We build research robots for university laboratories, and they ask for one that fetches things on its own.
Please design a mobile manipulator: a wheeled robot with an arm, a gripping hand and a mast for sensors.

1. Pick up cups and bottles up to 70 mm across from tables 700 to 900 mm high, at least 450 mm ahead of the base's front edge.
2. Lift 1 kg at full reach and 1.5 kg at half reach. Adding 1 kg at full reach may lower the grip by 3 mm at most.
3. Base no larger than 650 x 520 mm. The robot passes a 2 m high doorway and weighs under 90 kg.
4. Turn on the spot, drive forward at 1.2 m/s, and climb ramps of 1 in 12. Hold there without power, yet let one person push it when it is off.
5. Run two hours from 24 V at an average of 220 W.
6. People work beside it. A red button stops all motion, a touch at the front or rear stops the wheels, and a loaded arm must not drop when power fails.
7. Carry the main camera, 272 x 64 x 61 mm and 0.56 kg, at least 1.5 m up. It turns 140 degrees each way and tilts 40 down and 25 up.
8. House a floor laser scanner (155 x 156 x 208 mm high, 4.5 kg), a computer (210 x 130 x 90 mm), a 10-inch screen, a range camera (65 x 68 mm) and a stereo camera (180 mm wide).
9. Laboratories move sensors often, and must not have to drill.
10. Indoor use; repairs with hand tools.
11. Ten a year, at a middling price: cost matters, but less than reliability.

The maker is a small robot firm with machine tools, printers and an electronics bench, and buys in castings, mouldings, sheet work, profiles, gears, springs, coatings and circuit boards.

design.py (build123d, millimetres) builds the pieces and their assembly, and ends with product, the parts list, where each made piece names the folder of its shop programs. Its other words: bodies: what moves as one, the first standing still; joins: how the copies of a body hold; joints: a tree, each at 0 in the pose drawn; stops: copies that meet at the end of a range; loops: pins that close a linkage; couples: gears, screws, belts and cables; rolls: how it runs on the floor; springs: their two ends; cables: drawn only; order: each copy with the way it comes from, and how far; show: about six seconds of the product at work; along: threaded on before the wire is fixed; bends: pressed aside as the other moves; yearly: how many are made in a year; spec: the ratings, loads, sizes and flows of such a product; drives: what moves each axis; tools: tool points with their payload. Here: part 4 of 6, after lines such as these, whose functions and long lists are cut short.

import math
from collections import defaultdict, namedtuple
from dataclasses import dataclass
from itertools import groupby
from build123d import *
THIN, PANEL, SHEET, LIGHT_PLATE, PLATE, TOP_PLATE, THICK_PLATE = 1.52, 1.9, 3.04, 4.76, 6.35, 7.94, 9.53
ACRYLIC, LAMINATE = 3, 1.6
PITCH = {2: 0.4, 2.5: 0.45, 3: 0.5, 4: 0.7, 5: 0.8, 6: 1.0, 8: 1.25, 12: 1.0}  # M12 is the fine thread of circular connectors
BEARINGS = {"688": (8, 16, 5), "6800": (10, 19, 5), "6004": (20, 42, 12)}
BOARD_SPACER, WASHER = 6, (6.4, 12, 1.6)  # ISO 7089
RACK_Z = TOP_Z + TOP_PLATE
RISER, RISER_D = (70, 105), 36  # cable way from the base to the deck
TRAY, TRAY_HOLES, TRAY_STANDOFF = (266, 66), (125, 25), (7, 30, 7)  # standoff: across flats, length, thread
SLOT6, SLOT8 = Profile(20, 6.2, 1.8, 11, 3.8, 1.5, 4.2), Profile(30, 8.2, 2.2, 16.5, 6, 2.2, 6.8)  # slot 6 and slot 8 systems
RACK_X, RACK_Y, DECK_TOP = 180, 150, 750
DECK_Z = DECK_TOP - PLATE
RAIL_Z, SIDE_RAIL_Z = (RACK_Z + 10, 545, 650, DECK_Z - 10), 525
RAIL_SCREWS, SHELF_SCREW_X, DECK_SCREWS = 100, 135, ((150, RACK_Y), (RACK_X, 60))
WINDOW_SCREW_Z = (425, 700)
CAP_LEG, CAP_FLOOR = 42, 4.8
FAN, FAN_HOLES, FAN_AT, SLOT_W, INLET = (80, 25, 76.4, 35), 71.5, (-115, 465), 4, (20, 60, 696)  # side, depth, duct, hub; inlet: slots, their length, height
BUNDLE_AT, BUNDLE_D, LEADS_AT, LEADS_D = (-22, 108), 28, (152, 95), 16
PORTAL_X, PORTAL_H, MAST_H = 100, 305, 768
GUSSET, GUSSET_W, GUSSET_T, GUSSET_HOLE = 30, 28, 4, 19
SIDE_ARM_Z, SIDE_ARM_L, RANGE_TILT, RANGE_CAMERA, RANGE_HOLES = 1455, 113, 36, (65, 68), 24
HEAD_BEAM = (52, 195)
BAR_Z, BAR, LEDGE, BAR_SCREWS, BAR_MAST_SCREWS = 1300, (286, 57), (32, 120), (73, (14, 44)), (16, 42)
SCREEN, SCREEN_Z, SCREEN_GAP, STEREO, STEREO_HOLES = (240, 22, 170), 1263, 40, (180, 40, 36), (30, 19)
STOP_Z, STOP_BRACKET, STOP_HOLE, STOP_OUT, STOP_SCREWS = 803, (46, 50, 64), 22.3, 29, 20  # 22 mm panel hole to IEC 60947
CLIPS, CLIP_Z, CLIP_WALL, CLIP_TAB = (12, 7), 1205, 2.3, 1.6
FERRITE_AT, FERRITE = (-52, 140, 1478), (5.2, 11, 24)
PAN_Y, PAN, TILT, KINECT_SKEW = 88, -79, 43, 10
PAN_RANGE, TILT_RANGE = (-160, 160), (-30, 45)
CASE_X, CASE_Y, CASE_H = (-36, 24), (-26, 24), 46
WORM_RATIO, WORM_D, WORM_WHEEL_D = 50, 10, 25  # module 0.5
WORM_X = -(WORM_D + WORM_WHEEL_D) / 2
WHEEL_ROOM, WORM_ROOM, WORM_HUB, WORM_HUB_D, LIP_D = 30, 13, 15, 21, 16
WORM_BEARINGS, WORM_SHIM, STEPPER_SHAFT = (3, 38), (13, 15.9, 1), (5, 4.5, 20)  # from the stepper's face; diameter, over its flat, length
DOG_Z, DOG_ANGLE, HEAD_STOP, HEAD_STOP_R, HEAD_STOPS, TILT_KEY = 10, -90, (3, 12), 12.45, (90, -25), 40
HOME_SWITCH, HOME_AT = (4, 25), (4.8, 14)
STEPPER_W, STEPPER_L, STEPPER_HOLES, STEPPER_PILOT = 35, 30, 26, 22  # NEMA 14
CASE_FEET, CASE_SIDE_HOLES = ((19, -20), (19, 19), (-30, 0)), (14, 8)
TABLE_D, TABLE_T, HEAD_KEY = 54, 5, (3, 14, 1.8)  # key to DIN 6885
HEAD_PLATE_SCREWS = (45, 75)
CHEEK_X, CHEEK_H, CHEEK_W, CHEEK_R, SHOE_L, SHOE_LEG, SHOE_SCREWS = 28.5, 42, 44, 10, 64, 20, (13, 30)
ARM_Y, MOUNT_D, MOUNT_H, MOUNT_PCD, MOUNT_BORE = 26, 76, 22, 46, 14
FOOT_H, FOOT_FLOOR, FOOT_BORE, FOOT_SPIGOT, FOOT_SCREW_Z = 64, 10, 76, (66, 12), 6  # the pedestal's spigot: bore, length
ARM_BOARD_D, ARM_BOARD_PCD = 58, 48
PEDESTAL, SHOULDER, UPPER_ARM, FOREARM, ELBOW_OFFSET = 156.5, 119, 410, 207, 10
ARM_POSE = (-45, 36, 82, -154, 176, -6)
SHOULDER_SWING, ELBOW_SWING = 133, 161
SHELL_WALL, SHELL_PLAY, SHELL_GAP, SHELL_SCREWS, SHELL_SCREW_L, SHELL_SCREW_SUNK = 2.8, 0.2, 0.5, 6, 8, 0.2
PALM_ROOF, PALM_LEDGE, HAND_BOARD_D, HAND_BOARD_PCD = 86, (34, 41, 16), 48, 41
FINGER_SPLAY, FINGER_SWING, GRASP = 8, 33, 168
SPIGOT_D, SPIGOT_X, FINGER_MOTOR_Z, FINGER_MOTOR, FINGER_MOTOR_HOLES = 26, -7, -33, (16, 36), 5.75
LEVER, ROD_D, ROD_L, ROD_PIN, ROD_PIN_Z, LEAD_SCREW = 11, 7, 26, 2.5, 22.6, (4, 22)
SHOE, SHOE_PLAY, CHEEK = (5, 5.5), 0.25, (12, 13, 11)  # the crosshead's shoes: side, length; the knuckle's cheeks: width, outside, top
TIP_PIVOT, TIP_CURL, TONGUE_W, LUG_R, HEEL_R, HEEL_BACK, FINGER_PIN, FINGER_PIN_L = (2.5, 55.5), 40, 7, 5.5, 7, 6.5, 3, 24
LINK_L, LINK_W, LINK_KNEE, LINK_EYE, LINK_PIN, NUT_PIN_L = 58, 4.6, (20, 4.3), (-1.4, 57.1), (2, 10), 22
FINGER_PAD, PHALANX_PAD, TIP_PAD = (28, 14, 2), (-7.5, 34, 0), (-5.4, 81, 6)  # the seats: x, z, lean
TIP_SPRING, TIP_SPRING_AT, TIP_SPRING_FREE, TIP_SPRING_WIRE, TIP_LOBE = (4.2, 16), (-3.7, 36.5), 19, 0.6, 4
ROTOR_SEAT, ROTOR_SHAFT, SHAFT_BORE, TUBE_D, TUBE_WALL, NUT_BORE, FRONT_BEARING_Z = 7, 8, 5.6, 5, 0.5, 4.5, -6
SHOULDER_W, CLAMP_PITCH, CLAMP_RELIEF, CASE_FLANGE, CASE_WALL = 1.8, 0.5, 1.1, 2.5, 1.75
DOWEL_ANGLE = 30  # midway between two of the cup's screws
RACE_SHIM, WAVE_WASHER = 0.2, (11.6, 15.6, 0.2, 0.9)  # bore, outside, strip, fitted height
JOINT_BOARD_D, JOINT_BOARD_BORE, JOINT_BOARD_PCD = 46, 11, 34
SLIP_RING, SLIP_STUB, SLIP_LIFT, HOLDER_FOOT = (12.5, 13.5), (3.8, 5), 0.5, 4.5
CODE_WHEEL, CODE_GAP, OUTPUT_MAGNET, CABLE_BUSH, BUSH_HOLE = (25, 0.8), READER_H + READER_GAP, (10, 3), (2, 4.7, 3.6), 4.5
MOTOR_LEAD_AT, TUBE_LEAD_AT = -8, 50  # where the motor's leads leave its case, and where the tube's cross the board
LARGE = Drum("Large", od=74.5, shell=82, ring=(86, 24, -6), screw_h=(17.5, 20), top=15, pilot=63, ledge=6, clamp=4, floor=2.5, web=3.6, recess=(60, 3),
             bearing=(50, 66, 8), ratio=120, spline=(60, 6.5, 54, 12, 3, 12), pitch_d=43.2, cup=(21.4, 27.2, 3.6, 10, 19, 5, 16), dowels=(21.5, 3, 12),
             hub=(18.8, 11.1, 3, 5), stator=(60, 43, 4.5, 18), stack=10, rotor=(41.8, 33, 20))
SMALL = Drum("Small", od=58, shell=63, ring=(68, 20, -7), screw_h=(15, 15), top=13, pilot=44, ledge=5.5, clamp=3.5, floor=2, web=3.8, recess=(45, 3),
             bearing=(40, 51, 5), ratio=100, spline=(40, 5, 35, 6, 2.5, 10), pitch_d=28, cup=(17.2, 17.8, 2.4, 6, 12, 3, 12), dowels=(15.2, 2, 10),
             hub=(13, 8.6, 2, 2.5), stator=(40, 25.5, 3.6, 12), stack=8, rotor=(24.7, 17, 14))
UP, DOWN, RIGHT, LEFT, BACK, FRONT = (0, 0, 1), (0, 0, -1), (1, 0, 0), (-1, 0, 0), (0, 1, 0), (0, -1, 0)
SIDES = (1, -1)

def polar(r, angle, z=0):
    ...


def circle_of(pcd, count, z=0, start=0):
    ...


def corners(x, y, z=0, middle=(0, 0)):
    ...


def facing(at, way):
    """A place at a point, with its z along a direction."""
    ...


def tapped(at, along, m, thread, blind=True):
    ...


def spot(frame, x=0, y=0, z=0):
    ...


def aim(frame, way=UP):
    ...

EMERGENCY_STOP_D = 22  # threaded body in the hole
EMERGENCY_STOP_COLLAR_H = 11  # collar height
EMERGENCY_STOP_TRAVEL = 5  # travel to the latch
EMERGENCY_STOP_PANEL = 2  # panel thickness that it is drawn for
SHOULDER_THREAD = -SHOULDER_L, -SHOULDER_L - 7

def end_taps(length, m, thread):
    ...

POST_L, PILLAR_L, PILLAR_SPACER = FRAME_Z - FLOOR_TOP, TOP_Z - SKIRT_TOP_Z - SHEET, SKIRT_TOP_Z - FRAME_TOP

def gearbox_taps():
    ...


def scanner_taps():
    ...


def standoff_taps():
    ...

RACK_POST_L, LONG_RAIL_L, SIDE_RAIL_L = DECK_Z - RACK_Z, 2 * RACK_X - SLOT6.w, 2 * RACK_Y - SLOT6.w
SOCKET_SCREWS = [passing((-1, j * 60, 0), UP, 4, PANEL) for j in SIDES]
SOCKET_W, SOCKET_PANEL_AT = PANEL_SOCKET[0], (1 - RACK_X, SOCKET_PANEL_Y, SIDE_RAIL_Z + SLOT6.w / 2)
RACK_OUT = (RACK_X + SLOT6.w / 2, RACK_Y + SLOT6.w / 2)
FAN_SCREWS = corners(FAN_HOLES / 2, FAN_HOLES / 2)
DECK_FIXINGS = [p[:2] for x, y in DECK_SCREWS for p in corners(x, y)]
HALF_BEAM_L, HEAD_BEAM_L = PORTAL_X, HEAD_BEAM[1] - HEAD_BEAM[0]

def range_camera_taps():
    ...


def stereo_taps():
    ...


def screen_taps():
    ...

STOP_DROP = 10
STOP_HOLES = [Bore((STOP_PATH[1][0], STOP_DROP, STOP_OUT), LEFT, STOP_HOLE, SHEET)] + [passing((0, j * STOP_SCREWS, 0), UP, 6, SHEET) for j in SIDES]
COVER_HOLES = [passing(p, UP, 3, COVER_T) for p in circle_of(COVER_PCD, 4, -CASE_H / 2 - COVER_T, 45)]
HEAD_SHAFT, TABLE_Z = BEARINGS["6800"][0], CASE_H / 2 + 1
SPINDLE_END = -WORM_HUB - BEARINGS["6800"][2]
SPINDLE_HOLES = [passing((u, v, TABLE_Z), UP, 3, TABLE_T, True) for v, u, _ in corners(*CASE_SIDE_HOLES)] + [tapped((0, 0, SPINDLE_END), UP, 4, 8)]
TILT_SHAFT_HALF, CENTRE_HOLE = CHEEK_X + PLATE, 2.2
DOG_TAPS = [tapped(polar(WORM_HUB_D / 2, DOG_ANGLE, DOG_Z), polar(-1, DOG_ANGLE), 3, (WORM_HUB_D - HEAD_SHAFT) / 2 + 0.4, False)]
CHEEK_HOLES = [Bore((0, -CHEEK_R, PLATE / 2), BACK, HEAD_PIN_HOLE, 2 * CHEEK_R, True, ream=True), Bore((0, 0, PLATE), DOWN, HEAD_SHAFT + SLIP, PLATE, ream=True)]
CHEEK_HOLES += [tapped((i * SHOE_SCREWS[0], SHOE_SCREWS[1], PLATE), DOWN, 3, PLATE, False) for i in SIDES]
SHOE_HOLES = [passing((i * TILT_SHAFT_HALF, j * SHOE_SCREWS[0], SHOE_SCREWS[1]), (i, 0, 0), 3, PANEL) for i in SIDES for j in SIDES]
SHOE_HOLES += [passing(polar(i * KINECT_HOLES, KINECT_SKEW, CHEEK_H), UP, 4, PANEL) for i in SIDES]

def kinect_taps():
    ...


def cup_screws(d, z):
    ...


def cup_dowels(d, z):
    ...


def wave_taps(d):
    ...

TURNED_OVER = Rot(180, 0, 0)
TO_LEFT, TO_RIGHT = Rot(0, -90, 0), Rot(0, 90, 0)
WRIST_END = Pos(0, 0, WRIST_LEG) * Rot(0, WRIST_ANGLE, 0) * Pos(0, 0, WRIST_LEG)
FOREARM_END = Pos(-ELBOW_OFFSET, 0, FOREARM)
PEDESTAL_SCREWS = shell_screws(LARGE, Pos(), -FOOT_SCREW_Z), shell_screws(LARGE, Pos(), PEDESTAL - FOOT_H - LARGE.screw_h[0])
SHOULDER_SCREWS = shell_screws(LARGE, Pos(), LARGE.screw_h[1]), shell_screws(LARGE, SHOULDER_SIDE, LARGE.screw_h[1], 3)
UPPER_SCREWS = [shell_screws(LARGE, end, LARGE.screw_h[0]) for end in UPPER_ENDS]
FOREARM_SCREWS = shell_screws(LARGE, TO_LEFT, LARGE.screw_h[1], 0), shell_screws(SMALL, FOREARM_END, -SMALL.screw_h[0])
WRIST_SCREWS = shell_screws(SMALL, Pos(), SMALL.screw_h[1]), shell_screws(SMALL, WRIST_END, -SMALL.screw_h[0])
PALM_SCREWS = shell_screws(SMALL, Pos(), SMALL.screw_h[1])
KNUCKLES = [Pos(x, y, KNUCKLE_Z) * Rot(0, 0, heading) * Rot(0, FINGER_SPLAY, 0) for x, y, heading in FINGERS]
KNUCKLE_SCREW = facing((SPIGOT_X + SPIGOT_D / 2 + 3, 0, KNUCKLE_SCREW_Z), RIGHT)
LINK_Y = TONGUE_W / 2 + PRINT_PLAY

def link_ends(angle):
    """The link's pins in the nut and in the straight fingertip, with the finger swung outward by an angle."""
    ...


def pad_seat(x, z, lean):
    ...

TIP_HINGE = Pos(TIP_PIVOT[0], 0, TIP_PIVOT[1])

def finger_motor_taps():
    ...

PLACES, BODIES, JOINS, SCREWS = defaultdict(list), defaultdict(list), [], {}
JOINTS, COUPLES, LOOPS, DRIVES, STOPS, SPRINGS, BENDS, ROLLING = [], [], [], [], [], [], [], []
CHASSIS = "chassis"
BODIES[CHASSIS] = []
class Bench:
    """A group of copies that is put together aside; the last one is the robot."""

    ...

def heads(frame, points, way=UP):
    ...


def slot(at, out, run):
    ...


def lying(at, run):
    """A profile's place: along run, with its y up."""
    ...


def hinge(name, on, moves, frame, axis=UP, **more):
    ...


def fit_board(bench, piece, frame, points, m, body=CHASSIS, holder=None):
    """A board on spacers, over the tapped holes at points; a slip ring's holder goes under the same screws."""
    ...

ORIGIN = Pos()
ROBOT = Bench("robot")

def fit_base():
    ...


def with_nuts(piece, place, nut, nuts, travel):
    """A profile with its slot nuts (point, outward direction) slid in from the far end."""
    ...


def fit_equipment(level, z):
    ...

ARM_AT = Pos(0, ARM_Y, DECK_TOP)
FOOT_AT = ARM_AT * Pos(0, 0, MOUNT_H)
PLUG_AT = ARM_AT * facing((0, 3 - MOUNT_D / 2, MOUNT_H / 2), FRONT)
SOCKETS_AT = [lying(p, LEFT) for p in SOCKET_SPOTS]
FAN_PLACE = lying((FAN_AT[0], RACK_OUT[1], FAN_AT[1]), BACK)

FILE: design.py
def fit_rack():
    half, seat = SLOT6.w / 2, SLOT6.floor

    def long_rail(j, z):
        return lying((-LONG_RAIL_L / 2, j * RACK_Y, z), RIGHT)

    def side_rail(i, z):
        return lying((i * RACK_X, -SIDE_RAIL_L / 2, z), BACK)

    def end_screws(z):
        for i in SIDES:
            ROBOT.screws("Cap", 5, 25, heads(ORIGIN, [(i * (RACK_X + seat), j * RACK_Y, z) for j in SIDES], (i, 0, 0)))

    ROBOT.put("Long rail", [long_rail(j, RAIL_Z[0]) for j in SIDES], UP)
    ROBOT.put("Side rail", [side_rail(i, RAIL_Z[0]) for i in SIDES], UP)
    ROBOT.screws("Cap", 5, 20, heads(Pos(0, 0, RAIL_Z[0] + seat), corners(RAIL_SCREWS, RACK_Y) + corners(RACK_X, RAIL_SCREWS)))
    fit_equipment(0, RACK_Z)
    for i in SIDES:
        for j in SIDES:
            x, y = i * RACK_X, j * RACK_Y
            nuts = [n for z in WINDOW_SCREW_Z for n in (((x + i * half, y, z), (i, 0, 0)), ((x, y + j * half, z), (0, j, 0)))]
            post = with_nuts("Rack post A" if i == j else "Rack post B", Pos(x, y, RACK_Z) * Rot(0, 0, 90 - 90 * i), "Slot nut M4", nuts, RACK_POST_L)
            ROBOT.take(post, UP)
    end_screws(RAIL_Z[0])

    ROBOT.put("Side rail", side_rail(1, SIDE_RAIL_Z), RIGHT)
    panel = Pos(SOCKET_PANEL_AT)
    rail = with_nuts("Side rail", side_rail(-1, SIDE_RAIL_Z), "Slot nut M4", [(spot(panel, *h.at), UP) for h in SOCKET_SCREWS], SIDE_RAIL_L)
    socket_panel = rail.put("Socket panel", panel, UP)
    rail.screws("Button", 4, 6, [panel * Pos(*h.at[:2], PANEL) for h in SOCKET_SCREWS])
    ROBOT.take(rail, LEFT)
    for j in SIDES:
        ROBOT.screws("Cap", 5, 25, heads(ORIGIN, [(i * RACK_X, j * (RACK_Y + seat), SIDE_RAIL_Z) for i in SIDES], (0, j, 0)))
    for level, shelf in ((1, "Lower shelf"), (2, "Upper shelf")):
        z = RAIL_Z[level] + half
        for j in SIDES:
            ROBOT.take(with_nuts("Long rail", long_rail(j, z - half), "Slot nut M4", [((i * SHELF_SCREW_X, j * RACK_Y, z), UP) for i in SIDES], LONG_RAIL_L), (0, j, 0))
        end_screws(z - half)
        sheet = ROBOT.put(shelf, Pos(0, 0, z), UP, 220)
        for piece, at in (("Riser grommet", RISER), ("Riser grommet", BUNDLE_AT), ("Lead grommet", LEADS_AT)):
            ROBOT.put(piece, Pos(*at, z + SHEET), UP, join=("press", sheet))
        ROBOT.screws("Button", 4, 8, heads(ORIGIN, corners(SHELF_SCREW_X, RACK_Y, z + SHEET)))
        fit_equipment(level, z + SHEET)
    ROBOT.put("USB socket", SOCKETS_AT, LEFT, 30, join=("snap", socket_panel))

    deck = Bench("deck")
    top = deck.put("Deck", Pos(0, 0, DECK_Z))
    for i in SIDES:
        deck.take(with_nuts("Long rail", long_rail(i, RAIL_Z[3]), "Slot nut M4", [((*p, DECK_Z), UP) for p in DECK_FIXINGS if p[1] == i * RACK_Y], LONG_RAIL_L), DOWN)
        deck.take(with_nuts("Side rail", side_rail(i, RAIL_Z[3]), "Slot nut M4", [((*p, DECK_Z), UP) for p in DECK_FIXINGS if p[0] == i * RACK_X], SIDE_RAIL_L), DOWN)
    deck.screws("Countersunk", 4, 12, heads(ORIGIN, [(*p, DECK_TOP) for p in DECK_FIXINGS]))
    for piece, at in (("Bundle grommet", BUNDLE_AT), ("Lead grommet", LEADS_AT)):
        deck.put(piece, Pos(*at, DECK_TOP), UP, join=("press", top))
    deck.put("Arm mount", ARM_AT, UP)
    deck.put("Arm plug", PLUG_AT, FRONT)
    deck.put("Arm foot", FOOT_AT, UP)
    deck.put("Mount washer", heads(ARM_AT, circle_of(MOUNT_PCD, 4, -PLATE, 45), DOWN), DOWN, 10)
    deck.screws("Cap", 6, 40, heads(ARM_AT, circle_of(MOUNT_PCD, 4, -PLATE - WASHER[2], 45), DOWN))
    ROBOT.take(deck, UP)
    end_screws(RAIL_Z[3])
    ROBOT.put("Corner cap", [Pos(p) * Rot(0, 0, turn) for p, turn in zip(corners(RACK_X, RACK_Y, DECK_Z), (0, -90, 90, 180))], UP)
    ROBOT.screws("Button", 5, 10, heads(ORIGIN, corners(RACK_X, RACK_Y, DECK_Z + CAP_FLOOR)))
    for out, post, panes in ((RACK_OUT[1], RACK_X, {"Front window": FRONT, "Rear cover": BACK}), (RACK_OUT[0], RACK_Y, {"Side window": LEFT, "Side cover": RIGHT})):
        for piece, way in panes.items():
            at = lying(Vector(way) * out, way)
            if way == BACK:
                pane = Bench(piece.lower())
                pane.put(piece, at)
                pane.put("Fan", FAN_PLACE, FRONT)
                pane.screws("Button", 4, 35, [FAN_PLACE * Pos(x, y, ACRYLIC) for x, y, _ in FAN_SCREWS])
                pane.put("Lock nut", [FAN_PLACE * facing((x, y, -FAN[1]), DOWN) for x, y, _ in FAN_SCREWS], FRONT, 15)
                ROBOT.take(pane, way)
            else:
                ROBOT.put(piece, at, way)
            ROBOT.screws("Button", 4, 8, [at * Pos(i * post, z, ACRYLIC) for i in SIDES for z in WINDOW_SCREW_Z])


def gusset_at(at, first, second):
    """A gusset in the corner at a point, with its legs along two directions."""
    return Location(Plane(at, x_dir=first, z_dir=second))


def leg_nut(g, leg):
    """Point and outward direction of the nut behind a gusset's first (0) or second (1) leg."""
    return (spot(g, z=GUSSET_HOLE), aim(g, RIGHT)) if leg else (spot(g, GUSSET_HOLE), aim(g))


def leg_screw(bench, g, leg, length=12):
    at, out = leg_nut(g, leg)
    bench.screws("Button", 6, length, [facing(Vector(at) + Vector(out) * GUSSET_T, out)], clear=GUSSET - GUSSET_T, aside=aim(g, BACK))


def fit_gusset(bench, g, *legs):
    bench.put("Gusset", g, aim(g, (0.7071, 0, 0.7071)), 40)
    for leg in legs:
        leg_screw(bench, g, leg)


HALF = SLOT8.w / 2
PORTAL_TOP, MAST_TOP = DECK_TOP + PORTAL_H, DECK_TOP + MAST_H
BAR_AT = lying((0, RACK_Y - HALF, BAR_Z), FRONT)
LEDGE_AT = Pos(0, RACK_Y - HALF - SHEET, BAR_Z) * Rot(0, 0, -90)
SCREEN_AT = Pos(0, RACK_Y - HALF + SCREEN_GAP, SCREEN_Z)
STEREO_AT = Pos(0, RACK_Y - HALF - SHEET - STEREO_HOLES[1], BAR_Z)
STOP_BRACKET_AT = Location(Plane((-PORTAL_X, RACK_Y - HALF, STOP_Z + STOP_DROP), x_dir=LEFT, z_dir=FRONT))
STOP_AT = STOP_BRACKET_AT * Pos(STOP_HOLES[0].at) * TO_RIGHT
RANGE_AT = Pos(HALF + SIDE_ARM_L + PLATE + RANGE_CAMERA[0] / 2, RACK_Y, SIDE_ARM_Z) * Rot(RANGE_TILT, 0, 0)
CLIPS_AT = [gusset_at((i * HALF, RACK_Y, CLIP_Z), BACK, (i, 0, 0)) for i in SIDES[::-1]]
HEAD_PLATE_AT = Pos(0, PAN_Y, MAST_TOP + SLOT8.w)


def fit_mast():
    def stand(bench, feet):
        for g in feet:
            fit_gusset(bench, g, 1)
        ROBOT.take(bench, UP)
        for g in feet:
            leg_screw(ROBOT, g, 0, 10)

    def feet_of(x):
        return [gusset_at((x + i * HALF, RACK_Y, DECK_TOP), (i, 0, 0), UP) for i in SIDES]

    over = {i: gusset_at((i * HALF, RACK_Y, PORTAL_TOP + SLOT8.w), (i, 0, 0), UP) for i in SIDES}
    under = {i: gusset_at((i * (PORTAL_X - HALF), RACK_Y, PORTAL_TOP), (-i, 0, 0), DOWN) for i in SIDES}
    side = gusset_at((HALF, RACK_Y, SIDE_ARM_Z + HALF), RIGHT, UP)
    neck = [gusset_at((0, RACK_Y + j * HALF, MAST_TOP), (0, j, 0), DOWN) for j in SIDES]
    stop_screws = [STOP_BRACKET_AT * Pos(h.at) for h in STOP_HOLES[1:]]
    bar_screws = [BAR_AT * Pos(0, -z) for z in BAR_MAST_SCREWS]
    for i in SIDES:
        feet = feet_of(i * PORTAL_X)
        nuts = [leg_nut(g, 1) for g in (*feet, under[i])] + [(spot(s), FRONT) for s in stop_screws if i < 0]
        post = with_nuts("Portal post", Pos(i * PORTAL_X, RACK_Y, DECK_TOP), "Slot nut M6", nuts, PORTAL_H)
        fit_gusset(post, under[i], 1)
        stand(post, feet)
    nuts = [leg_nut(g, 1) for g in (*feet_of(0), *over.values(), side, *neck)] + [(spot(s), FRONT) for s in bar_screws]
    mast = with_nuts("Mast", Pos(0, RACK_Y, DECK_TOP), "Slot nut M6", [n for n in nuts if n[0][2] < CLIP_Z], MAST_H)
    mast.put("Slot nut M5", [slot(spot(at), aim(at), UP) for at in CLIPS_AT], UP, MAST_H)
    mast.put("Slot nut M6", [slot(at, out, UP) for at, out in nuts if at[2] > CLIP_Z], UP, MAST_H)
    for piece, at in zip(("Wide cable clip", "Narrow cable clip"), CLIPS_AT):
        mast.put(piece, at, aim(at), 20)
        mast.screws("Button", 5, 8, [at * Pos(0, 0, CLIP_TAB)])
    stand(mast, feet_of(0))
    for i in SIDES:
        at = lying((i * HALF, RACK_Y, PORTAL_TOP + HALF), (i, 0, 0))
        beam = with_nuts("Portal beam", at, "Slot nut M6", [leg_nut(under[i], 0), leg_nut(over[i], 0)], HALF_BEAM_L)
        beam.put("End cap", at * Pos(0, 0, HALF_BEAM_L), aim(at), join=("press", beam.profile))
        ROBOT.take(beam, FRONT)
        leg_screw(ROBOT, under[i], 0)
        fit_gusset(ROBOT, over[i], 0, 1)

    ROBOT.put("Stop bracket", STOP_BRACKET_AT, FRONT)
    ROBOT.screws("Button", 6, 10, [s * Pos(0, 0, SHEET) for s in stop_screws])
    ROBOT.unit([("Stop button body", STOP_AT, CHASSIS), ("Stop button head", STOP_AT, "stop button")], LEFT)
    ROBOT.put("Stop button nut", STOP_AT * Pos(0, 0, EMERGENCY_STOP_PANEL - SHEET), RIGHT, 20)
    ROBOT.put("Stop button contacts", STOP_AT, RIGHT, 15)
    JOINTS.append({"name": "stop", "type": "slide", "on": CHASSIS, "moves": "stop button", "at": spot(STOP_AT, z=EMERGENCY_STOP_COLLAR_H), "axis": aim(STOP_AT, DOWN), "range": [0, EMERGENCY_STOP_TRAVEL]})

    ROBOT.put("Sensor bar", BAR_AT, FRONT)
    bar = Bench("camera ledge")
    bar.put("Camera ledge", LEDGE_AT)
    bar.put("Stereo camera", STEREO_AT, UP)
    bar.screws("Button", 4, 8, heads(STEREO_AT, [(*h.at[:2], -PANEL) for h in stereo_taps()], DOWN))
    ROBOT.take(bar, FRONT)
    ROBOT.screws("Button", 6, 12, [s * Pos(0, 0, SHEET + PANEL) for s in bar_screws])
    ROBOT.put("Screen spacer", heads(SCREEN_AT, [h.at for h in screen_taps()], FRONT), BACK)
    ROBOT.put("Touch screen", SCREEN_AT, BACK)
    ROBOT.screws("Cap", 4, 50, heads(SCREEN_AT * Pos(0, -SCREEN_GAP - SHEET, 0), [h.at for h in screen_taps()], FRONT))

    arm = with_nuts("Side arm", lying((HALF, RACK_Y, SIDE_ARM_Z), RIGHT), "Slot nut M6", [leg_nut(side, 0)], SIDE_ARM_L)
    at = RANGE_AT * lying((-RANGE_CAMERA[0] / 2 - PLATE, 0, 0), RIGHT)
    arm.put("Range camera plate", at, RIGHT)
    arm.screws("Countersunk", 8, 20, [at * Pos(0, 0, PLATE)])
    arm.unit([("Range camera", RANGE_AT, CHASSIS), ("Range camera back", RANGE_AT, CHASSIS), ("Range camera window", RANGE_AT * facing((0, 2 - RANGE_CAMERA[1] / 2, 0), FRONT), CHASSIS)], RIGHT)
    arm.screws("Button", 4, 12, heads(at, [(j * RANGE_HOLES, 0, 0) for j in SIDES], DOWN))
    fit_gusset(arm, side, 0)
    ROBOT.take(arm, RIGHT)
    leg_screw(ROBOT, side, 1)

    at = lying((0, HEAD_BEAM[1], MAST_TOP + HALF), FRONT)
    nuts = [leg_nut(g, 0) for g in neck] + [(spot(HEAD_PLATE_AT, y=y), UP) for y in HEAD_PLATE_SCREWS]
    beam = with_nuts("Head beam", at, "Slot nut M6", nuts, HEAD_BEAM_L)
    beam.put("End cap", at * Pos(0, 0, HEAD_BEAM_L), FRONT, join=("press", beam.profile))
    for g in neck:
        fit_gusset(beam, g, 0)
    ROBOT.take(beam, UP)
    for g in neck:
        leg_screw(ROBOT, g, 1)


PAN_CASE = HEAD_PLATE_AT * Pos(0, 0, LIGHT_PLATE + CASE_H / 2)
PANNED = PAN_CASE * Rot(0, 0, PAN)
TILT_AXIS = PANNED * Pos(0, 0, TABLE_Z + TABLE_T - CASE_X[0])
TILT_CASE, TILTED = TILT_AXIS * TO_LEFT, TILT_AXIS * Rot(TILT, 0, 0)
KINECT_AT = TILTED * Pos(0, 0, CHEEK_H + PANEL) * Rot(0, 0, KINECT_SKEW)


def stepper_at(case):
    return case * Pos(WORM_X, CASE_Y[1], 0) * Rot(90, 0, 0)


def home_at(case):
    return case * facing((*HOME_AT, DOG_Z), BACK)


def fit_head():
    def open_case(bench, at, body, turning, stops):
        """A screw in the wheel's hub is the dog: it meets the stop pins, and the home switch finds it just before one of them."""
        case = bench.put("Worm case", at, body=body)
        pins[turning] = bench.put("Stop pin", [at * Pos(polar(HEAD_STOP_R, a, DOG_Z - 2)) for a in stops], aim(at), 20, body, ("press", case))
        bench.put("Home switch", home_at(at), aim(at, BACK), 20, body, ("glue", case))
        bench.bearing("Worm bearing", stepper_at(at) * Pos(0, 0, WORM_BEARINGS[1]), aim(at, BACK), body, f"{turning} worm")
        return bench.bearing("Head bearing", at * Pos(0, 0, WORM_HUB), aim(at, DOWN), body, turning, case)[1]

    def fit_wheel(bench, at, way, joint):
        hub = Bench(f"{joint} worm wheel")
        wheel = hub.put("Worm wheel", at, body=joint)
        hub.screws("Cap", 3, 5, [at * facing(h.at, [-v for v in h.along]) for h in DOG_TAPS], joint)
        dogs[joint] = BODIES[joint][-1]
        bench.take(hub, way, 60)
        return wheel

    def close_case(bench, at, body, turning):
        lid = Bench(f"{turning} cover")
        cover = lid.put("Worm cover", at, body=body)
        race = lid.bearing("Head bearing", at * Pos(0, 0, SPINDLE_END), aim(at), body, turning, cover)[1]
        bench.take(lid, aim(at, DOWN), 30)
        bench.screws("Button", 3, 8, heads(at, [h.at for h in COVER_HOLES], DOWN), body)
        return race

    def fit_stepper(at, body, joint, wheel):
        bench, face, spinning = Bench(f"{joint} worm"), stepper_at(at), f"{joint} worm"
        worm, out = bench.put("Worm", face, body=spinning), aim(face, DOWN)
        JOINS.append([bench.bearing("Worm bearing", face * Pos(0, 0, WORM_BEARINGS[0]), out, body, spinning, travel=15)[1], worm, "press"])
        ROBOT.take(bench, out, 60)
        ROBOT.put("Worm shim", face * Pos(0, 0, WORM_BEARINGS[0] - WORM_SHIM[2]), out, 20, body)  # between the outer ring and the stepper's pilot, picked to leave 0.03 of end float
        motor = ROBOT.unit([("Stepper motor", face, body), ("Stepper shaft", face, spinning)], out, 40)
        ROBOT.screws("Cap", 3, 35, heads(face, corners(STEPPER_HOLES / 2, STEPPER_HOLES / 2, -STEPPER_L), DOWN), body)
        hinge(spinning, body, spinning, face)
        COUPLES.append({"follows": spinning, "drive": joint, "ratio": WORM_RATIO, "between": [worm, wheel], "unit": True})
        DRIVES.append({"joint": joint, "by": motor, "rated": 1.5, "peak": 2.2, "speed": 60})  # 50 to 1 at 38%; the worm locks itself

    pins, dogs = {}, {}
    tilt, shaft_at = Bench("tilt unit"), TILTED * TO_LEFT * Rot(0, 0, 90 + TILT_KEY)
    races = [open_case(tilt, TILT_CASE, "pan", "tilt", HEAD_STOPS)]
    spindle = Bench("tilt shaft")
    shaft = spindle.put("Tilt shaft", shaft_at, body="tilt")
    spindle.put("Head key", shaft_at, aim(shaft_at, RIGHT), 10, "tilt")
    tilt_wheel = fit_wheel(spindle, shaft_at, aim(shaft_at), "tilt")
    tilt.take(spindle, aim(TILT_CASE, DOWN), 70)
    races.append(close_case(tilt, TILT_CASE, "pan", "tilt"))
    JOINS.extend([shaft, race, "press"] for race in races)
    for i, x in ((1, CHEEK_X), (-1, -TILT_SHAFT_HALF)):
        at = TILTED * lying((x, 0, 0), RIGHT)
        cheek = tilt.put("Tilt cheek", at, aim(TILTED, (i, 0, 0)), 20, "tilt")
        tilt.put("Cheek pin", at * facing(CHEEK_HOLES[0].at, BACK), aim(TILTED, DOWN), 25, "tilt", ("press", cheek, shaft))
    shaft = tilt.put("Pan spindle", PANNED, DOWN, body="pan")
    tilt.screws("Countersunk", 3, 10, heads(PANNED, [h.at for h in SPINDLE_HOLES[:-1]], DOWN), "pan")

    pan = Bench("pan-tilt unit")
    races = [open_case(pan, PAN_CASE, CHASSIS, "pan", HEAD_STOPS[:1])]
    pan.take(tilt, UP)
    pan.put("Head key", PANNED, body="pan", path=[[3 * v for v in aim(PANNED, RIGHT)], [0, 0, -45]])
    pan_wheel = fit_wheel(pan, PANNED, DOWN, "pan")
    races.append(close_case(pan, PAN_CASE, CHASSIS, "pan"))
    JOINS.extend([shaft, race, "press"] for race in races)
    pan.put("Spindle washer", PANNED * Pos(0, 0, SPINDLE_END - 1), DOWN, 20, "pan")
    pan.screws("Button", 4, 8, [PANNED * facing((0, 0, SPINDLE_END - 1), DOWN)], "pan")
    pan.put("Head plate", HEAD_PLATE_AT, DOWN)
    pan.screws("Countersunk", 3, 10, heads(HEAD_PLATE_AT, CASE_FEET, DOWN))
    ROBOT.take(pan, UP)
    ROBOT.screws("Button", 6, 12, heads(HEAD_PLATE_AT, [(0, y, LIGHT_PLATE) for y in HEAD_PLATE_SCREWS]))
    hinge("pan", CHASSIS, "pan", PAN_CASE, range=[end - PAN for end in PAN_RANGE])
    hinge("tilt", "pan", "tilt", TILT_AXIS, RIGHT, range=[end - TILT for end in TILT_RANGE])
    STOPS.extend({"joint": "pan", "at": end - PAN, "between": [dogs["pan"], pins["pan"][0]]} for end in PAN_RANGE)
    STOPS.extend({"joint": "tilt", "at": end - TILT, "between": [dogs["tilt"], pin]} for end, pin in zip(TILT_RANGE, pins["tilt"]))
    fit_stepper(PAN_CASE, CHASSIS, "pan", pan_wheel)
    fit_stepper(TILT_CASE, "pan", "tilt", tilt_wheel)

    camera = Bench("head camera")
    camera.put("Camera shoe", TILTED, body="tilt")
    camera.put("RGBD camera", KINECT_AT, aim(TILTED), body="tilt")
    camera.screws("Button", 4, 8, heads(KINECT_AT, [(*h.at[:2], -PANEL) for h in kinect_taps()], DOWN), "tilt")
    ROBOT.take(camera, aim(TILTED))
    ROBOT.put("Ferrite core", Pos(FERRITE_AT), LEFT, 200)
    ROBOT.screws("Button", 3, 8, [TILTED * facing(h.at, h.along) * Pos(0, 0, PANEL) for h in SHOE_HOLES[:4]], "tilt")


DRUMS = {}


def build_drum(d, joint, case_at, out_at, case_body, out_body, ratio, endless=True):
    """Builds a drum on the bench. Both frames stand at the ring's middle, with z toward the motor. A joint that turns without end has a slip ring."""
    at, out, spinning, size = case_at * Pos(0, 0, -d.middle), out_at * Pos(0, 0, -d.middle), f"{joint} rotor", d.name
    up, down = aim(at), aim(at, DOWN)
    DRUMS[joint] = d, at, out, case_body, out_body

    bench, race = Bench(f"{joint} drum"), Bench(f"{joint} output bearing")
    bench.put(f"{size} housing", at, body=case_body)
    race.put(f"{size} output hub", out, body=out_body)
    race.bearing(f"{size} roller bearing", at * Pos(0, 0, d.race_low), down, case_body, out_body, travel=25)  # both rings are clamped by their faces
    bench.take(race, down, 30)
    bench.put(f"{size} bearing clamp", at, down, 20, case_body)
    cup = bench.put(f"{size} flexspline", out, up, 50, out_body)
    core = Bench(f"{joint} cup nut")
    nut = core.put(f"{size} cup nut", out, body=out_body)
    tube = core.put(f"{size} cable tube", out * Pos(0, 0, d.nut_low), up, 30, out_body, ("glue", nut))
    # The wave generator pulls the rotor into the cup: a washer's preload bears this in a small drum, and in a large one a shim, picked to leave 0.05 of end float
    core.put("Rotor shim" if d is LARGE else "Wave washer", out * Pos(0, 0, FRONT_BEARING_Z - WAVE_WASHER[3]), up, 60, out_body)
    bench.take(core, up, 50)
    bench.put(f"{size} race shim", out * Pos(0, 0, d.race_low - RACE_SHIM), down, 20, out_body)  # picked so that the flange nips the inner ring by 0.04 as it seats on the hub
    end = Bench(f"{joint} flange")
    flange = end.put(f"{size} output flange", out, body=out_body)
    end.put(f"{size} output seal", out * Pos(0, 0, d.seal_z), up, 15, out_body)
    end.put("Flange bush", out * Pos(0, 0, d.web_low), down, 15, out_body, ("press", flange))
    bench.take(end, down, 20)
    # The dowels' slots lie in the line of the load, and their bores end in the cup nut's blind pockets, so no grease passes
    bench.put(f"{size} cup dowel", [out * Pos(p) * Rot(0, 0, DOWEL_ANGLE) for p in cup_dowels(d, d.web_low)], down, 20, out_body, ("press", flange))
    bench.screws("Cap", *d.cup[5:], heads(out, cup_screws(d, d.web_low), DOWN), out_body)
    bench.put(f"{size} circular spline", at, up, 50, case_body)
    bench.screws("Button" if d is LARGE else "Cap", *d.spline[4:], heads(at, circle_of(d.spline[2], d.spline[3], d.spline[1])), case_body)

    spindle = Bench(f"{joint} rotor")
    shaft = spindle.put(f"{size} rotor shaft", at, body=spinning)
    rear = spindle.bearing("Rotor bearing", at * Pos(0, 0, d.ceiling), up, case_body, spinning, travel=20)[1]
    rotor = spindle.put(f"{size} motor rotor", at * Pos(0, 0, d.rotor_z), up, 30, spinning, ("glue", shaft))
    wave = spindle.put(f"{size} wave generator", at, down, 30, spinning)
    spindle.screws("Set", *d.hub[2:], [at * facing(h.at, [-v for v in h.along]) * Pos(0, 0, d.hub[3] - (d.hub[0] - ROTOR_SHAFT) / 2) for h in wave_taps(d)], spinning)
    spindle.put("Rotor spacer", at * Pos(0, 0, FRONT_BEARING_Z + BEARINGS["688"][2]), down, 15, spinning)
    front = spindle.bearing("Rotor bearing", at * Pos(0, 0, FRONT_BEARING_Z), down, out_body, spinning, travel=20)[1]
    bench.take(spindle, up, 60)
    motor = Bench(f"{joint} motor case")
    case = motor.put(f"{size} motor case", at, body=case_body)
    motor.put("Cable bush", at * Pos(polar(d.lead_r, MOTOR_LEAD_AT, d.ceiling)), up, 15, case_body, ("press", case))
    stator = motor.put(f"{size} motor stator", at * Pos(0, 0, d.stack_z), down, 30, case_body, ("glue", case))
    JOINS.extend([[front, shaft, "press"], [rear, shaft, "press"]])
    bench.take(motor, up, 45)
    bench.screws("Cap", 2.5, 8, heads(at, circle_of(d.case_pcd, 3, d.top + CASE_FLANGE, 30)), case_body)

    # The O-ring, the tube, the motor leads' bush and the rotor's rubber-sealed bearings shut the grease in, away from the code wheel
    bench.put("Code wheel", at * Pos(0, 0, d.ceiling + BEARINGS["688"][2]), up, 20, spinning, ("glue", shaft))
    bench.put("Output magnet ring", out * Pos(0, 0, d.tube_top - OUTPUT_MAGNET[1]), up, 20, out_body, ("glue", tube))
    holder = Bench(f"{joint} slip ring") if endless else None
    if holder:
        star, seat = holder.put("Slip ring holder", at * Pos(0, 0, d.board_top), body=case_body), Pos(0, 0, d.board_top + SLIP_LIFT)
        brushes, rings = holder.unit([("Slip ring stator", at * seat, case_body), ("Slip ring rotor", out * seat, out_body)], down, 25)
        JOINS.extend([[brushes, star, "glue"], [rings, tube, "glue"]])  # the stub is bedded in silicone, which passes no side load
    board = fit_board(bench, "Joint board", at * Pos(0, 0, d.lid), circle_of(JOINT_BOARD_PCD, 3, start=90), 2, case_body, holder)
    if not endless:
        bench.put("Cable guide", at * Pos(0, 0, d.board_top), up, 20, case_body, ("glue", board))
    bench.put(f"{size} joint ring", case_at, up, 70, case_body)

    hinge(spinning, case_body, spinning, at)
    COUPLES.append({"follows": spinning, "drive": joint, "ratio": ratio * d.ratio, "between": [wave, cup], "unit": True})
    # The large motor gives 0.23 N m an ampere: at 70%, 30 N m takes 1.55 of its 2.2 A, and 45 takes 2.35 A. J2 needs 28 with the payload at full reach.
    # The small reducer bears 5, and 11 at peak
    DRIVES.append({"joint": joint, "by": [stator, rotor], **({"rated": 30, "peak": 45, "speed": 36} if d is LARGE else {"rated": 5, "peak": 10, "speed": 48})})
    return bench


PEDESTAL_AT, WAIST_AT = FOOT_AT * Pos(0, 0, FOOT_H), FOOT_AT * Pos(0, 0, PEDESTAL)
SHOULDER_AT = WAIST_AT * Rot(0, 0, ARM_POSE[0])
UPPER_AT = SHOULDER_AT * Pos(0, 0, SHOULDER) * Rot(ARM_POSE[1], 0, 0)
FOREARM_AT = UPPER_AT * Pos(0, 0, UPPER_ARM) * Rot(ARM_POSE[2], 0, 0)
WRIST_1_AT = FOREARM_AT * FOREARM_END * Rot(0, 0, ARM_POSE[3])
WRIST_2_AT = WRIST_1_AT * WRIST_END * Rot(0, 0, ARM_POSE[4])
HAND_AT = WRIST_2_AT * WRIST_END * Rot(0, 0, ARM_POSE[5])
HAND_BOARD_AT = HAND_AT * Pos(0, 0, PALM_LEDGE[0]) * Rot(0, 180, 0)


def build_finger(number, at):
    """One motor works both segments. Its nut pulls the links, which pass the knuckle's pivot at 11 mm and the tip's at 4:
    the finger closes straight and pinches with its end, or curls if the object meets it lower down."""
    name = f"finger {number}"
    tip_body, link_body, nut_body, screw_body = (f"{name} {part}" for part in ("tip", "link", "nut", "screw"))
    shut, face, side = at * Rot(0, -FINGER_SWING, 0), at * Pos(-LEVER, 0, FINGER_MOTOR_Z), aim(at, BACK)
    low, high = link_ends(-FINGER_SWING)
    nut_at, link_at = at * Pos(low - Vector(0, 0, ROD_PIN_Z)), at * Location(Plane(low, x_dir=high - low, z_dir=BACK))
    bench, finger, linkage, crosshead = Bench(name), Bench(f"{name} segments"), Bench(f"{name} linkage"), Bench(f"{name} crosshead")
    knuckle = bench.put("Knuckle", at, body="hand")
    motor = bench.unit([("Finger motor", face, "hand"), ("Finger lead screw", face * Pos(0, 0, -7.9), screw_body)], aim(at, DOWN), 30)
    bench.screws("Cap", 2, 6, heads(face, [(*h.at[:2], 2.5) for h in finger_motor_taps()]), "hand")

    link = linkage.put("Finger link", link_at * Pos(0, 0, -LINK_Y - THIN), body=link_body)
    pin = linkage.put("Link pin", link_at * Pos(LINK_L, 0, -LINK_PIN[1] / 2), side, 20, link_body, ("press", link))
    tip = linkage.put("Fingertip", shut, side, 30, tip_body)
    nut = crosshead.put("Push nut", nut_at, body=nut_body)
    cross_pin = crosshead.put("Nut pin", at * Pos(low) * Rot(90, 0, 0) * Pos(0, 0, -NUT_PIN_L / 2), side, 25, nut_body, ("glue", nut))
    linkage.take(crosshead, side, 25)
    linkage.put("Finger link", link_at * Pos(0, 0, LINK_Y), side, 20, link_body, ("press", pin))
    for j in SIDES:
        shoe_at = at * Pos(low) * Rot(-90 * j, 0, 0) * Pos(0, 0, NUT_PIN_L / 2 - SHOE[1])
        linkage.put("Crosshead shoe", shoe_at, aim(shoe_at), 10, nut_body, ("glue", cross_pin))
    phalanx = finger.put("Phalanx", shut, body=name)
    seat = shut * Pos(TIP_SPRING_AT[0], 0, TIP_SPRING_AT[1])
    spring = finger.put("Tip spring", seat, aim(shut), 20, name)
    finger.take(linkage, path=[aim(shut, (0, 0, 5)), aim(shut, (-30, 0, 0))])
    finger.put("Finger pin", shut * TIP_HINGE * facing((0, -FINGER_PIN_L / 2, 0), BACK), side, 30, name, ("press", phalanx))
    for segment, body, pad_at in ((phalanx, name, shut * pad_seat(*PHALANX_PAD)), (tip, tip_body, shut * pad_seat(*TIP_PAD))):
        finger.put("Finger pad", pad_at, aim(pad_at), 10, body, ("glue", segment))
    bench.take(finger, aim(at), 40)
    bench.put("Finger pin", at * facing((0, -FINGER_PIN_L / 2, 0), BACK), side, 35, "hand", ("press", knuckle))

    hinge(name, "hand", name, at, BACK, range=[0, 2 * FINGER_SWING])
    hinge(tip_body, name, tip_body, shut * TIP_HINGE, BACK, range=[-TIP_CURL, 0], after={name: FINGER_SWING})
    hinge(screw_body, "hand", screw_body, face)
    JOINTS.append({"name": nut_body, "type": "slide", "on": "hand", "moves": nut_body, "at": spot(nut_at, z=ROD_L / 2), "axis": aim(at), "range": [0, link_ends(FINGER_SWING)[0].Z - low.Z]})
    hinge(link_body, nut_body, link_body, link_at)
    LOOPS.append({"between": [link_body, tip_body], "at": spot(link_at, LINK_L), "axis": side})
    COUPLES.append({"follows": screw_body, "drive": nut_body, "ratio": -360 / PITCH[LEAD_SCREW[0]], "between": [motor[1], nut]})
    SPRINGS.append({"copy": spring, "from": [name, spot(seat)], "to": [tip_body, spot(seat, z=TIP_SPRING[1])]})
    STOPS.append({"joint": name, "at": 2 * FINGER_SWING, "between": [phalanx, knuckle]})  # at each start the finger opens gently on to it, and the rise in current is its zero
    STOPS.extend({"joint": tip_body, "at": angle, "between": [tip, phalanx]} for angle in (0, -TIP_CURL))
    DRIVES.append({"joint": name, "by": motor, "rated": 1.3, "peak": 2.3, "speed": 50})  # the screw, at 25%, pulls 112 N on a mean arm of 12, and locks itself
    return bench

def fit_arm():
    def shell(piece, at, way, screws, body):
        ROBOT.put(piece, at, way, 70, body)
        fasten(at, screws, body)

    def seated(bench, piece, at, body, *rows):
        """A nylon shell with its screws' seats."""
        nylon = bench.put(piece, at, body=body)
        for d, screws in rows:
            for s in screws:
                bench.put(f"{d.name} screw seat", at * s, aim(at * s), 20, body, ("glue", nylon))
        return bench

    def fasten(at, screws, body):
        ROBOT.screws("Countersunk", 3, SHELL_SCREW_L, [at * s for s in screws], body)

    fit_board(ROBOT, "Arm board", FOOT_AT * Pos(0, 0, FOOT_FLOOR), circle_of(ARM_BOARD_PCD, 3, start=90), 2)
    shell("Pedestal shell", PEDESTAL_AT, UP, PEDESTAL_SCREWS[0], CHASSIS)
    hinge("J1", CHASSIS, "shoulder", WAIST_AT)
    ROBOT.take(build_drum(LARGE, "J1", WAIST_AT * TURNED_OVER, SHOULDER_AT * TURNED_OVER, CHASSIS, "shoulder", 1), UP, 70)
    fasten(PEDESTAL_AT, PEDESTAL_SCREWS[1], CHASSIS)
    shell("Shoulder shell", SHOULDER_AT, UP, SHOULDER_SCREWS[0], "shoulder")

    across, back = aim(UPPER_AT, RIGHT), aim(UPPER_AT, LEFT)
    hinge("J2", "shoulder", "upper arm", UPPER_AT, RIGHT, range=[-SHOULDER_SWING - ARM_POSE[1], SHOULDER_SWING - ARM_POSE[1]])
    ROBOT.take(build_drum(LARGE, "J2", UPPER_AT * TO_RIGHT, SHOULDER_AT * Pos(0, 0, SHOULDER) * TO_RIGHT, "upper arm", "shoulder", 1, endless=False), across, 70)
    fasten(SHOULDER_AT, SHOULDER_SCREWS[1], "shoulder")
    shell("Upper arm shell", UPPER_AT, across, UPPER_SCREWS[0], "upper arm")
    hinge("J3", "upper arm", "forearm", FOREARM_AT, RIGHT, range=[-ELBOW_SWING - ARM_POSE[2], ELBOW_SWING - ARM_POSE[2]])
    ROBOT.take(build_drum(LARGE, "J3", UPPER_AT * Pos(0, 0, UPPER_ARM) * TO_RIGHT, FOREARM_AT * TO_RIGHT, "upper arm", "forearm", -1, endless=False), back, 70)
    fasten(UPPER_AT, UPPER_SCREWS[1], "upper arm")
    ROBOT.take(seated(Bench("forearm"), "Forearm shell", FOREARM_AT, "forearm", *zip((LARGE, SMALL), FOREARM_SCREWS)), back, 70)
    fasten(FOREARM_AT, FOREARM_SCREWS[0], "forearm")

    links = (("J4", "forearm", FOREARM_AT, FOREARM_END, FOREARM_SCREWS, "wrist 1", WRIST_1_AT), ("J5", "wrist 1", WRIST_1_AT, WRIST_END, WRIST_SCREWS, "wrist 2", WRIST_2_AT),
             ("J6", "wrist 2", WRIST_2_AT, WRIST_END, WRIST_SCREWS, "hand", HAND_AT))
    for joint, body, at, end, screws, moved, moved_at in links:
        hinge(joint, body, moved, moved_at)
        ROBOT.take(build_drum(SMALL, joint, at * end * TURNED_OVER, moved_at * TURNED_OVER, body, moved, 1), aim(moved_at), 70)
        fasten(at, screws[1], body)
        if moved != "hand":
            ROBOT.take(seated(Bench(moved), "Wrist shell", moved_at, moved, *[(SMALL, row) for row in WRIST_SCREWS]), aim(moved_at), 70)
            fasten(moved_at, WRIST_SCREWS[0], moved)

    hand = seated(Bench("hand"), "Palm", HAND_AT, "hand", (SMALL, PALM_SCREWS))
    for number, k in enumerate(KNUCKLES, 1):
        hand.take(build_finger(number, HAND_AT * k), aim(HAND_AT * k), 70)
        hand.screws("Tapping", 2.9, 9.5, [HAND_AT * k * KNUCKLE_SCREW], "hand")
    hand.put("Hand board", HAND_BOARD_AT, aim(HAND_BOARD_AT), 40, "hand")
    hand.screws("Tapping", 2.2, 6.5, heads(HAND_BOARD_AT, circle_of(HAND_BOARD_PCD, 3, LAMINATE, 90)), "hand")
    ROBOT.take(hand, aim(HAND_AT), 70)
    fasten(HAND_AT, PALM_SCREWS, "hand")


fit_base()
fit_rack()
fit_mast()
fit_head()
fit_arm()


def copies(piece, shape):
    return [place * shape for place in PLACES[piece]]


# ================================================================ pieces
BLACK, GREY, BRIGHT, STEEL, BLACK_ANODISED = "#17161a paint", "#5c5c62 paint", "aluminium", "bright steel", "#1b1a20 anodised aluminium"
SKIRT_GREY, PAD_GREY, RING_GREY, CARBON, SMOKED, OPAQUE = "#3c3b40 paint", "#58535a plastic", "#85828e plastic", "#1c151a gloss paint", "#060a10 clear", "#0b1016 gloss plastic"
GEAR_MOTOR, WHEEL = "parallel-shaft gear motor 63 x 194, 24 V 120 W, 20 to 1, with encoder and spring brake 0.3 N m with cable release", "wheel 190 x 50 with foam-filled tyre"
MAIN_SWITCH, RELEASE_UNIT = "rocker switch with thermal circuit breaker, snap-in, 50 V DC 35 A", "snap-in quarter-turn cable actuator with detents, two Bowden cables and a switch"
CASTOR, STOP_BUTTON = "swivel castor, top plate 77 x 67, 63 x 22 polyurethane, 80 kg", "emergency stop button 22 mm, 40 mm head, twist release, 2 NC"
RANGE_UNIT, STEPPER = "time-of-flight camera 176 x 144, 12 V 10 W", "stepper motor NEMA 14, 24 V 0.8 A, 0.12 N m, shaft 5 with flat"
WORM_SET, SLIP_UNIT = "worm reducer set, module 0.5, 50 to 1, worm shaft with hollow input", "capsule slip ring 12.5 x 13.5, 6 ways of 2 A"
FINGER_UNIT = "gear motor 16 with M4 lead screw and encoder, 24 V 5 W, 900 rpm, 0.05 N m"
LARGE_REDUCER, SMALL_REDUCER = "strain wave reducer, high-torque cup component set 17, 120 to 1, 31 N m", "strain wave reducer, cup component set 11 with bore 8, 100 to 1, 5 N m"
LARGE_MOTOR, SMALL_MOTOR = "frameless torque motor 60 x 10, bore 33, 0.5 N m, wound for 24 V 2.2 A 950 rpm, 3 ohms", "frameless torque motor 40 x 8, bore 17, 0.1 N m, wound for 24 V 0.7 A 1250 rpm"
LARGE_BEARING, SMALL_BEARING = "crossed roller bearing 50 x 66 x 8, 7.2 kN", "crossed roller bearing 40 x 51 x 5, 2.3 kN"
STANDARDS = {"Cap": "ISO4762 M", "Button": "ISO7380 M", "Countersunk": "ISO10642 M", "Set": "ISO4026 M", "Tapping": "TAPPING "}


def made(folder, material, finish, **more):
    return {"folder": folder, "material": material, "finish": finish, **more}


def bought(name, material, finish, grams=None, taps=(), studs=(), **more):
    threads = [{"male": False, "d": h.tap, "pitch": PITCH[h.tap], "from": list(h.at), "to": list(Vector(h.at) + Vector(h.along) * h.thread)} for h in taps]
    return {"bought": name, "material": material, "finish": finish, **({"grams": grams} if grams else {}), **({"threads": [*threads, *studs]} if taps else {}), **more}


def slot_nut_tap(p, m):
    return [tapped((0, 0, -0.6), DOWN, m, p.w / 2 - p.floor - 2, False)]


def stop_thread(male, start, end):
    return {"male": male, "d": EMERGENCY_STOP_D, "pitch": 1.5, "from": [0, 0, start], "to": [0, 0, end]}


def clamp_thread(d, male):
    return {"male": male, "d": d.thread, "pitch": CLAMP_PITCH, "from": [0, 0, d.bottom], "to": [0, 0, d.race_low - CLAMP_RELIEF * (not male)]}


PIECES = {
    "Floor": made("floor", "aluminium 6061-T6", BRIGHT),
    "Axle block": made("axle_block", "aluminium 6061-T6", BRIGHT),
    "Axle bearing outer ring": {"bought": "BEARING 6004"},
    "Axle bearing inner ring": {"bought": "BEARING 6004"},
    "Axle": made("axle", "steel C45", "blackened steel"),
    "Axle circlip": bought("shaft circlip DIN 471 20 x 1.2, groove 19 x 1.3", "spring steel", "blackened spring steel", 1.3),
    "Gear motor": bought(GEAR_MOTOR, "steel", BLACK, 2800, gearbox_taps()),
    "Gear motor shaft": bought(GEAR_MOTOR, "steel", STEEL, 55),
    "Guide shaft": bought(f"hardened and ground shaft 12 h6 x {POST_L:.1f}, tapped M6 at both ends", "hardened steel", STEEL, 115, end_taps(POST_L, 6, 13)),
    "Guide bush": bought("linear ball bush 12 x 21 x 57, long, 657 N", "bearing steel", STEEL, 80),
    "Spring seat": made("spring_seat", "PA12", "white plastic"),
    "Wheel spring": made("wheel_spring", "spring steel", "zinc steel"),
    "Wheel rim": bought(WHEEL, "aluminium", GREY, 380),
    "Tyre": bought(WHEEL, "rubber", "#3a3032 rubber", 850),
    "Castor plate": bought(CASTOR, "steel", "zinc steel", 150),
    "Castor fork": bought(CASTOR, "steel", "zinc steel", 110),
    "Castor wheel": bought(CASTOR, "polyurethane", "grey rubber", 90),
    "Tray standoff": bought("hexagon standoff M4 x 30, male and female", "steel", "zinc steel", 10, standoff_taps(), [{"male": True, "d": 4, "pitch": PITCH[4], "from": [0, 0, 0], "to": [0, 0, -TRAY_STANDOFF[2]]}]),
    "Board tray": made("board_tray", "aluminium 5052-H32", BRIGHT),
    "Spacer M3": bought("spacer sleeve 3.2 x 6 x 6", "nylon", "white plastic"),
    "Spacer M2": bought("spacer sleeve 2.2 x 4 x 6", "nylon", "white plastic"),
    "Base board": made("base_board", "FR4", "green"),
    "Laser scanner": bought("laser scanner 180 degrees, 24 V 20 W", "aluminium", BLACK, 4500, scanner_taps()),
    "Battery": bought("sealed lead-acid traction battery 12 V 22 Ah at the 2-hour rate, 181 x 77 x 171, with sunk and capped terminals", "ABS", "dark grey plastic", 6900),
    "Battery tray": made("battery_tray", "aluminium 5052-H32", BRIGHT),
    "Battery foam": bought("self-adhesive soft foam strip 410 x 70 x 3, 10 kPa at 25%, faced with PTFE film", "foam", "black rubber", 10),
    "Pull tab": bought("self-adhesive pull tab 25 x 52", "PET", "black plastic", 1.5),
    "Battery strap": made("battery_strap", "galvanised steel DX51D", "zinc steel"),
    "Battery stop": made("battery_stop", "galvanised steel DX51D", "zinc steel"),
    "Frame ring": made("frame_ring", "aluminium 6061-T6", BLACK_ANODISED),
    "Chassis post": made("chassis_post", "aluminium 6061-T6", BRIGHT),
    "Pillar spacer": made("pillar_spacer", "aluminium 6061-T6", BRIGHT),
    "Skirt top": made("skirt_top", "aluminium 5052-H32", SKIRT_GREY),
    "Fuse cover": made("fuse_cover", "aluminium 5052-H32", SKIRT_GREY),
    "Pillar": made("pillar", "aluminium 6061-T6", BLACK_ANODISED),
    "Rear bumper panel": made("rear_bumper_panel", "aluminium 5052-H32", SKIRT_GREY),
    "Sonar": bought("snap-in ultrasonic range sensor, 0.03 to 3 m, RS-485, 24 V 0.3 W", "ABS", "black plastic", 12),
    "Bumper panel": made("bumper_panel", "aluminium 5052-H32", SKIRT_GREY),
    "Padded bumper panel": made("padded_bumper_panel", "aluminium 5052-H32", SKIRT_GREY),
    "Bumper cup": made("bumper_cup", "aluminium 6061-T6", BLACK_ANODISED),
    "Side panel": made("side_panel", "aluminium 5052-H32", SKIRT_GREY),
    "Switch panel": made("switch_panel", "aluminium 5052-H32", SKIRT_GREY),
    "Main switch": bought(MAIN_SWITCH, "nylon", "black plastic", 24),
    "Main switch rocker": bought(MAIN_SWITCH, "nylon", "black plastic", 3),
    "Brake release": bought(RELEASE_UNIT, "nylon", "black plastic", 70),
    "Brake release knob": bought(RELEASE_UNIT, "nylon", "yellow plastic", 8),
    "Charging socket": bought("snap-in charging socket, 3 shrouded poles, 30 V 15 A", "nylon", "black plastic", 10),
    "Charging fuse holder": bought("snap-in panel fuse holder with fuse 5 x 20, 6.3 A", "nylon", "black plastic", 8),
    "Bumper strip": bought("self-adhesive hollow switch strip 60 x 9 x 13.7, shuts when squeezed by 2.5, gives 7, 24 V", "rubber", "black rubber", 5),
    "Shoulder screw": bought("low-head shoulder screw 5 x 8, M4 x 7", "steel", "blackened steel", 2.3, threads=[{"male": True, "d": 4, "pitch": PITCH[4], "from": [0, 0, SHOULDER_THREAD[0]], "to": [0, 0, SHOULDER_THREAD[1]]}]),
    "Long pad": made("long_pad", "PA12", PAD_GREY),
    "Mirrored long pad": made("mirrored_long_pad", "PA12", PAD_GREY),
    "Short pad": made("short_pad", "PA12", PAD_GREY),
    "Mirrored short pad": made("mirrored_short_pad", "PA12", PAD_GREY),
    "Top plate": made("top_plate", "aluminium 6061-T6", BLACK_ANODISED),
    "Body band": made("body_band", "aluminium 5052-H32", BLACK),
    "Long rail": made("long_rail", "aluminium 6063-T6", BLACK_ANODISED),
    "Side rail": made("side_rail", "aluminium 6063-T6", BLACK_ANODISED),
    "Rack post A": made("rack_post_a", "aluminium 6063-T6", BLACK_ANODISED),
    "Rack post B": made("rack_post_b", "aluminium 6063-T6", BLACK_ANODISED),
    "Slot nut M4": bought("slot nut for profile 20, slot 6, M4", "steel", "zinc steel", 2.5, slot_nut_tap(SLOT6, 4)),
    "Slot nut M6": bought("slot nut for profile 30, slot 8, M6", "steel", "zinc steel", 9, slot_nut_tap(SLOT8, 6)),
    "Computer": bought("small computer 12 V 60 W with fan", "aluminium", "#2c2e18 paint", 2100),
    "Converter": bought("DC converter 24 V to 12 V, 150 W", "aluminium", GREY, 480),
    "Head driver": bought("two-axis stepper driver 24 V 1.5 A with two home inputs", "aluminium", BLACK, 400),
    "USB hub": bought("USB hub, 7 ports, 12 V 5 W", "aluminium", BLACK, 220),
    "Camera adapter": bought("supply and USB splitter for the RGB-D camera, 12 V 1.5 A", "ABS", "black plastic", 45),
    "Router": bought("wireless router 12 V 6 W", "aluminium", GREY, 450),
    "Socket panel": made("socket_panel", "aluminium 5052-H32", GREY),
    "Lower shelf": made("lower_shelf", "aluminium 5052-H32", BLACK_ANODISED),
    "Upper shelf": made("upper_shelf", "aluminium 5052-H32", BLACK_ANODISED),
    "Deck": made("deck", "aluminium 6061-T6", "#141c2a gloss paint"),
    "Bundle grommet": bought("cable bush for a 32 hole", "rubber", "black rubber", 4),
    "Lead grommet": bought("cable bush for a 20 hole", "rubber", "black rubber", 2),
    "Riser grommet": bought("cable bush for a 36 hole", "rubber", "black rubber", 3),
    "Corner cap": made("corner_cap", "PA12", "black plastic"),
    "Front window": made("front_window", "acrylic", SMOKED),
    "Side window": made("side_window", "acrylic", SMOKED),
    "Rear cover": made("rear_cover", "acrylic", OPAQUE),
    "Side cover": made("side_cover", "acrylic", OPAQUE),
    "Fan": bought("axial fan 80 x 80 x 25, 12 V 2 W, 64 m3/h", "PBT", "black plastic", 80),
    "Lock nut": {"bought": "ISO10511 M4"},
    "USB socket": bought("snap-in USB panel socket with lead", "nylon", "black plastic", 12),
    "Mount washer": {"bought": "ISO7089 M6"},
    "Slot nut M5": bought("slot nut for profile 30, slot 8, M5", "steel", "zinc steel", 9, slot_nut_tap(SLOT8, 5)),
    "Wide cable clip": bought(f"rubber-lined loop clamp for a {CLIPS[0]} mm bundle and an M5 screw", "steel", "black rubber", 7),
    "Narrow cable clip": bought(f"rubber-lined loop clamp for a {CLIPS[1]} mm bundle and an M5 screw", "steel", "black rubber", 5),
    "Mast": made("mast", "aluminium 6063-T6", BRIGHT),
    "Portal post": made("portal_post", "aluminium 6063-T6", BRIGHT),
    "Portal beam": made("portal_beam", "aluminium 6063-T6", BRIGHT),
    "Head beam": made("head_beam", "aluminium 6063-T6", BRIGHT),
    "Side arm": made("side_arm", "aluminium 6063-T6", BRIGHT),
    "Gusset": bought("corner bracket 30 x 30 for profile 30", "aluminium", GREY, 24),
    "End cap": bought("end cap for profile 30, with ribbed peg", "nylon", "black plastic", 3),
    "Stop bracket": made("stop_bracket", "aluminium 5052-H32", BRIGHT),
    "Stop button body": bought(STOP_BUTTON, "pa6", "black plastic", 14, threads=[stop_thread(True, -13, -0.5)]),
    "Stop button head": bought(STOP_BUTTON, "pa6", "#e0284a plastic", 14),
    "Stop button nut": bought(STOP_BUTTON, "pa6", "grey plastic", 4, threads=[stop_thread(False, -8, -2)]),
    "Stop button contacts": bought(STOP_BUTTON, "pa6", "#6a4a4c plastic", 28),
    "Sensor bar": made("sensor_bar", "aluminium 5052-H32", BLACK),
    "Camera ledge": made("camera_ledge", "aluminium 5052-H32", BLACK),
    "Stereo camera": bought("depth camera bar 180 x 40 x 36, USB 2.5 W", "ABS", "#202026 plastic", 220, stereo_taps()),
    "Screen spacer": bought("aluminium spacer 4.3 x 10 x 40", "aluminium", BLACK_ANODISED),
    "Touch screen": bought("touch screen 10 inch, 12 V 8 W", "ABS", "#241c22 plastic", 850, screen_taps()),
    "Range camera plate": made("range_camera_plate", "aluminium 6061-T6", BRIGHT),
    "Range camera": bought(RANGE_UNIT, "aluminium", BLACK_ANODISED, 390, range_camera_taps()),
    "Range camera back": bought(RANGE_UNIT, "aluminium", "#c03050 paint", 100),
    "Range camera window": bought(RANGE_UNIT, "glass", "#5a1c1c plastic", 3),
    "Head plate": made("head_plate", "aluminium 6061-T6", BLACK_ANODISED),
    "Worm case": made("worm_case", "aluminium 6061-T6", BLACK_ANODISED),
    "Worm cover": made("worm_cover", "aluminium 6061-T6", BLACK_ANODISED),
    "Head bearing outer ring": {"bought": "BEARING 6800"},
    "Head bearing inner ring": {"bought": "BEARING 6800"},
    "Pan spindle": made("pan_spindle", "steel C45", "blackened steel"),
    "Tilt shaft": made("tilt_shaft", "steel C45", "blackened steel"),
    "Head key": bought("parallel key DIN 6885 A 3 x 3 x 14", "steel", STEEL, 1),
    "Worm wheel": bought(WORM_SET, "bronze", "bronze", 75, DOG_TAPS),
    "Worm": bought(WORM_SET, "steel", STEEL, 20),
    "Worm bearing outer ring": {"bought": "BEARING 688"},
    "Worm bearing inner ring": {"bought": "BEARING 688"},
    "Worm shim": bought("shim ring 13 x 15.9 x 1, from a set of 0.8 to 1.4 in steps of 0.02", "steel", STEEL),
    "Stop pin": bought("hardened dowel pin 3 m6 x 12, steel, ISO 8734", "hardened steel", STEEL, 0.67),
    "Home switch": bought("inductive proximity sensor, smooth barrel 4 x 25, range 1.5, 24 V, with lead", "stainless steel", STEEL, 2),
    "Stepper motor": bought(STEPPER, "steel", BLACK, 145),
    "Stepper shaft": bought(STEPPER, "steel", STEEL, 7),
    "Spindle washer": bought("large washer ISO 7093 M4", "steel", "zinc steel", 0.8),
    "Tilt cheek": made("tilt_cheek", "aluminium 6061-T6", BLACK_ANODISED),
    "Cheek pin": {"bought": "ISO2338 3x18"},
    "Camera shoe": made("camera_shoe", "aluminium 5052-H32", BLACK),
    "RGBD camera": bought("RGB-D camera 640 x 480 on its foot, 12 V 12 W", "ABS", "#20242a gloss plastic", 560, kinect_taps()),
    "Ferrite core": bought("clip-on ferrite core for a 5 mm cable", "ferrite", "black plastic", 8),
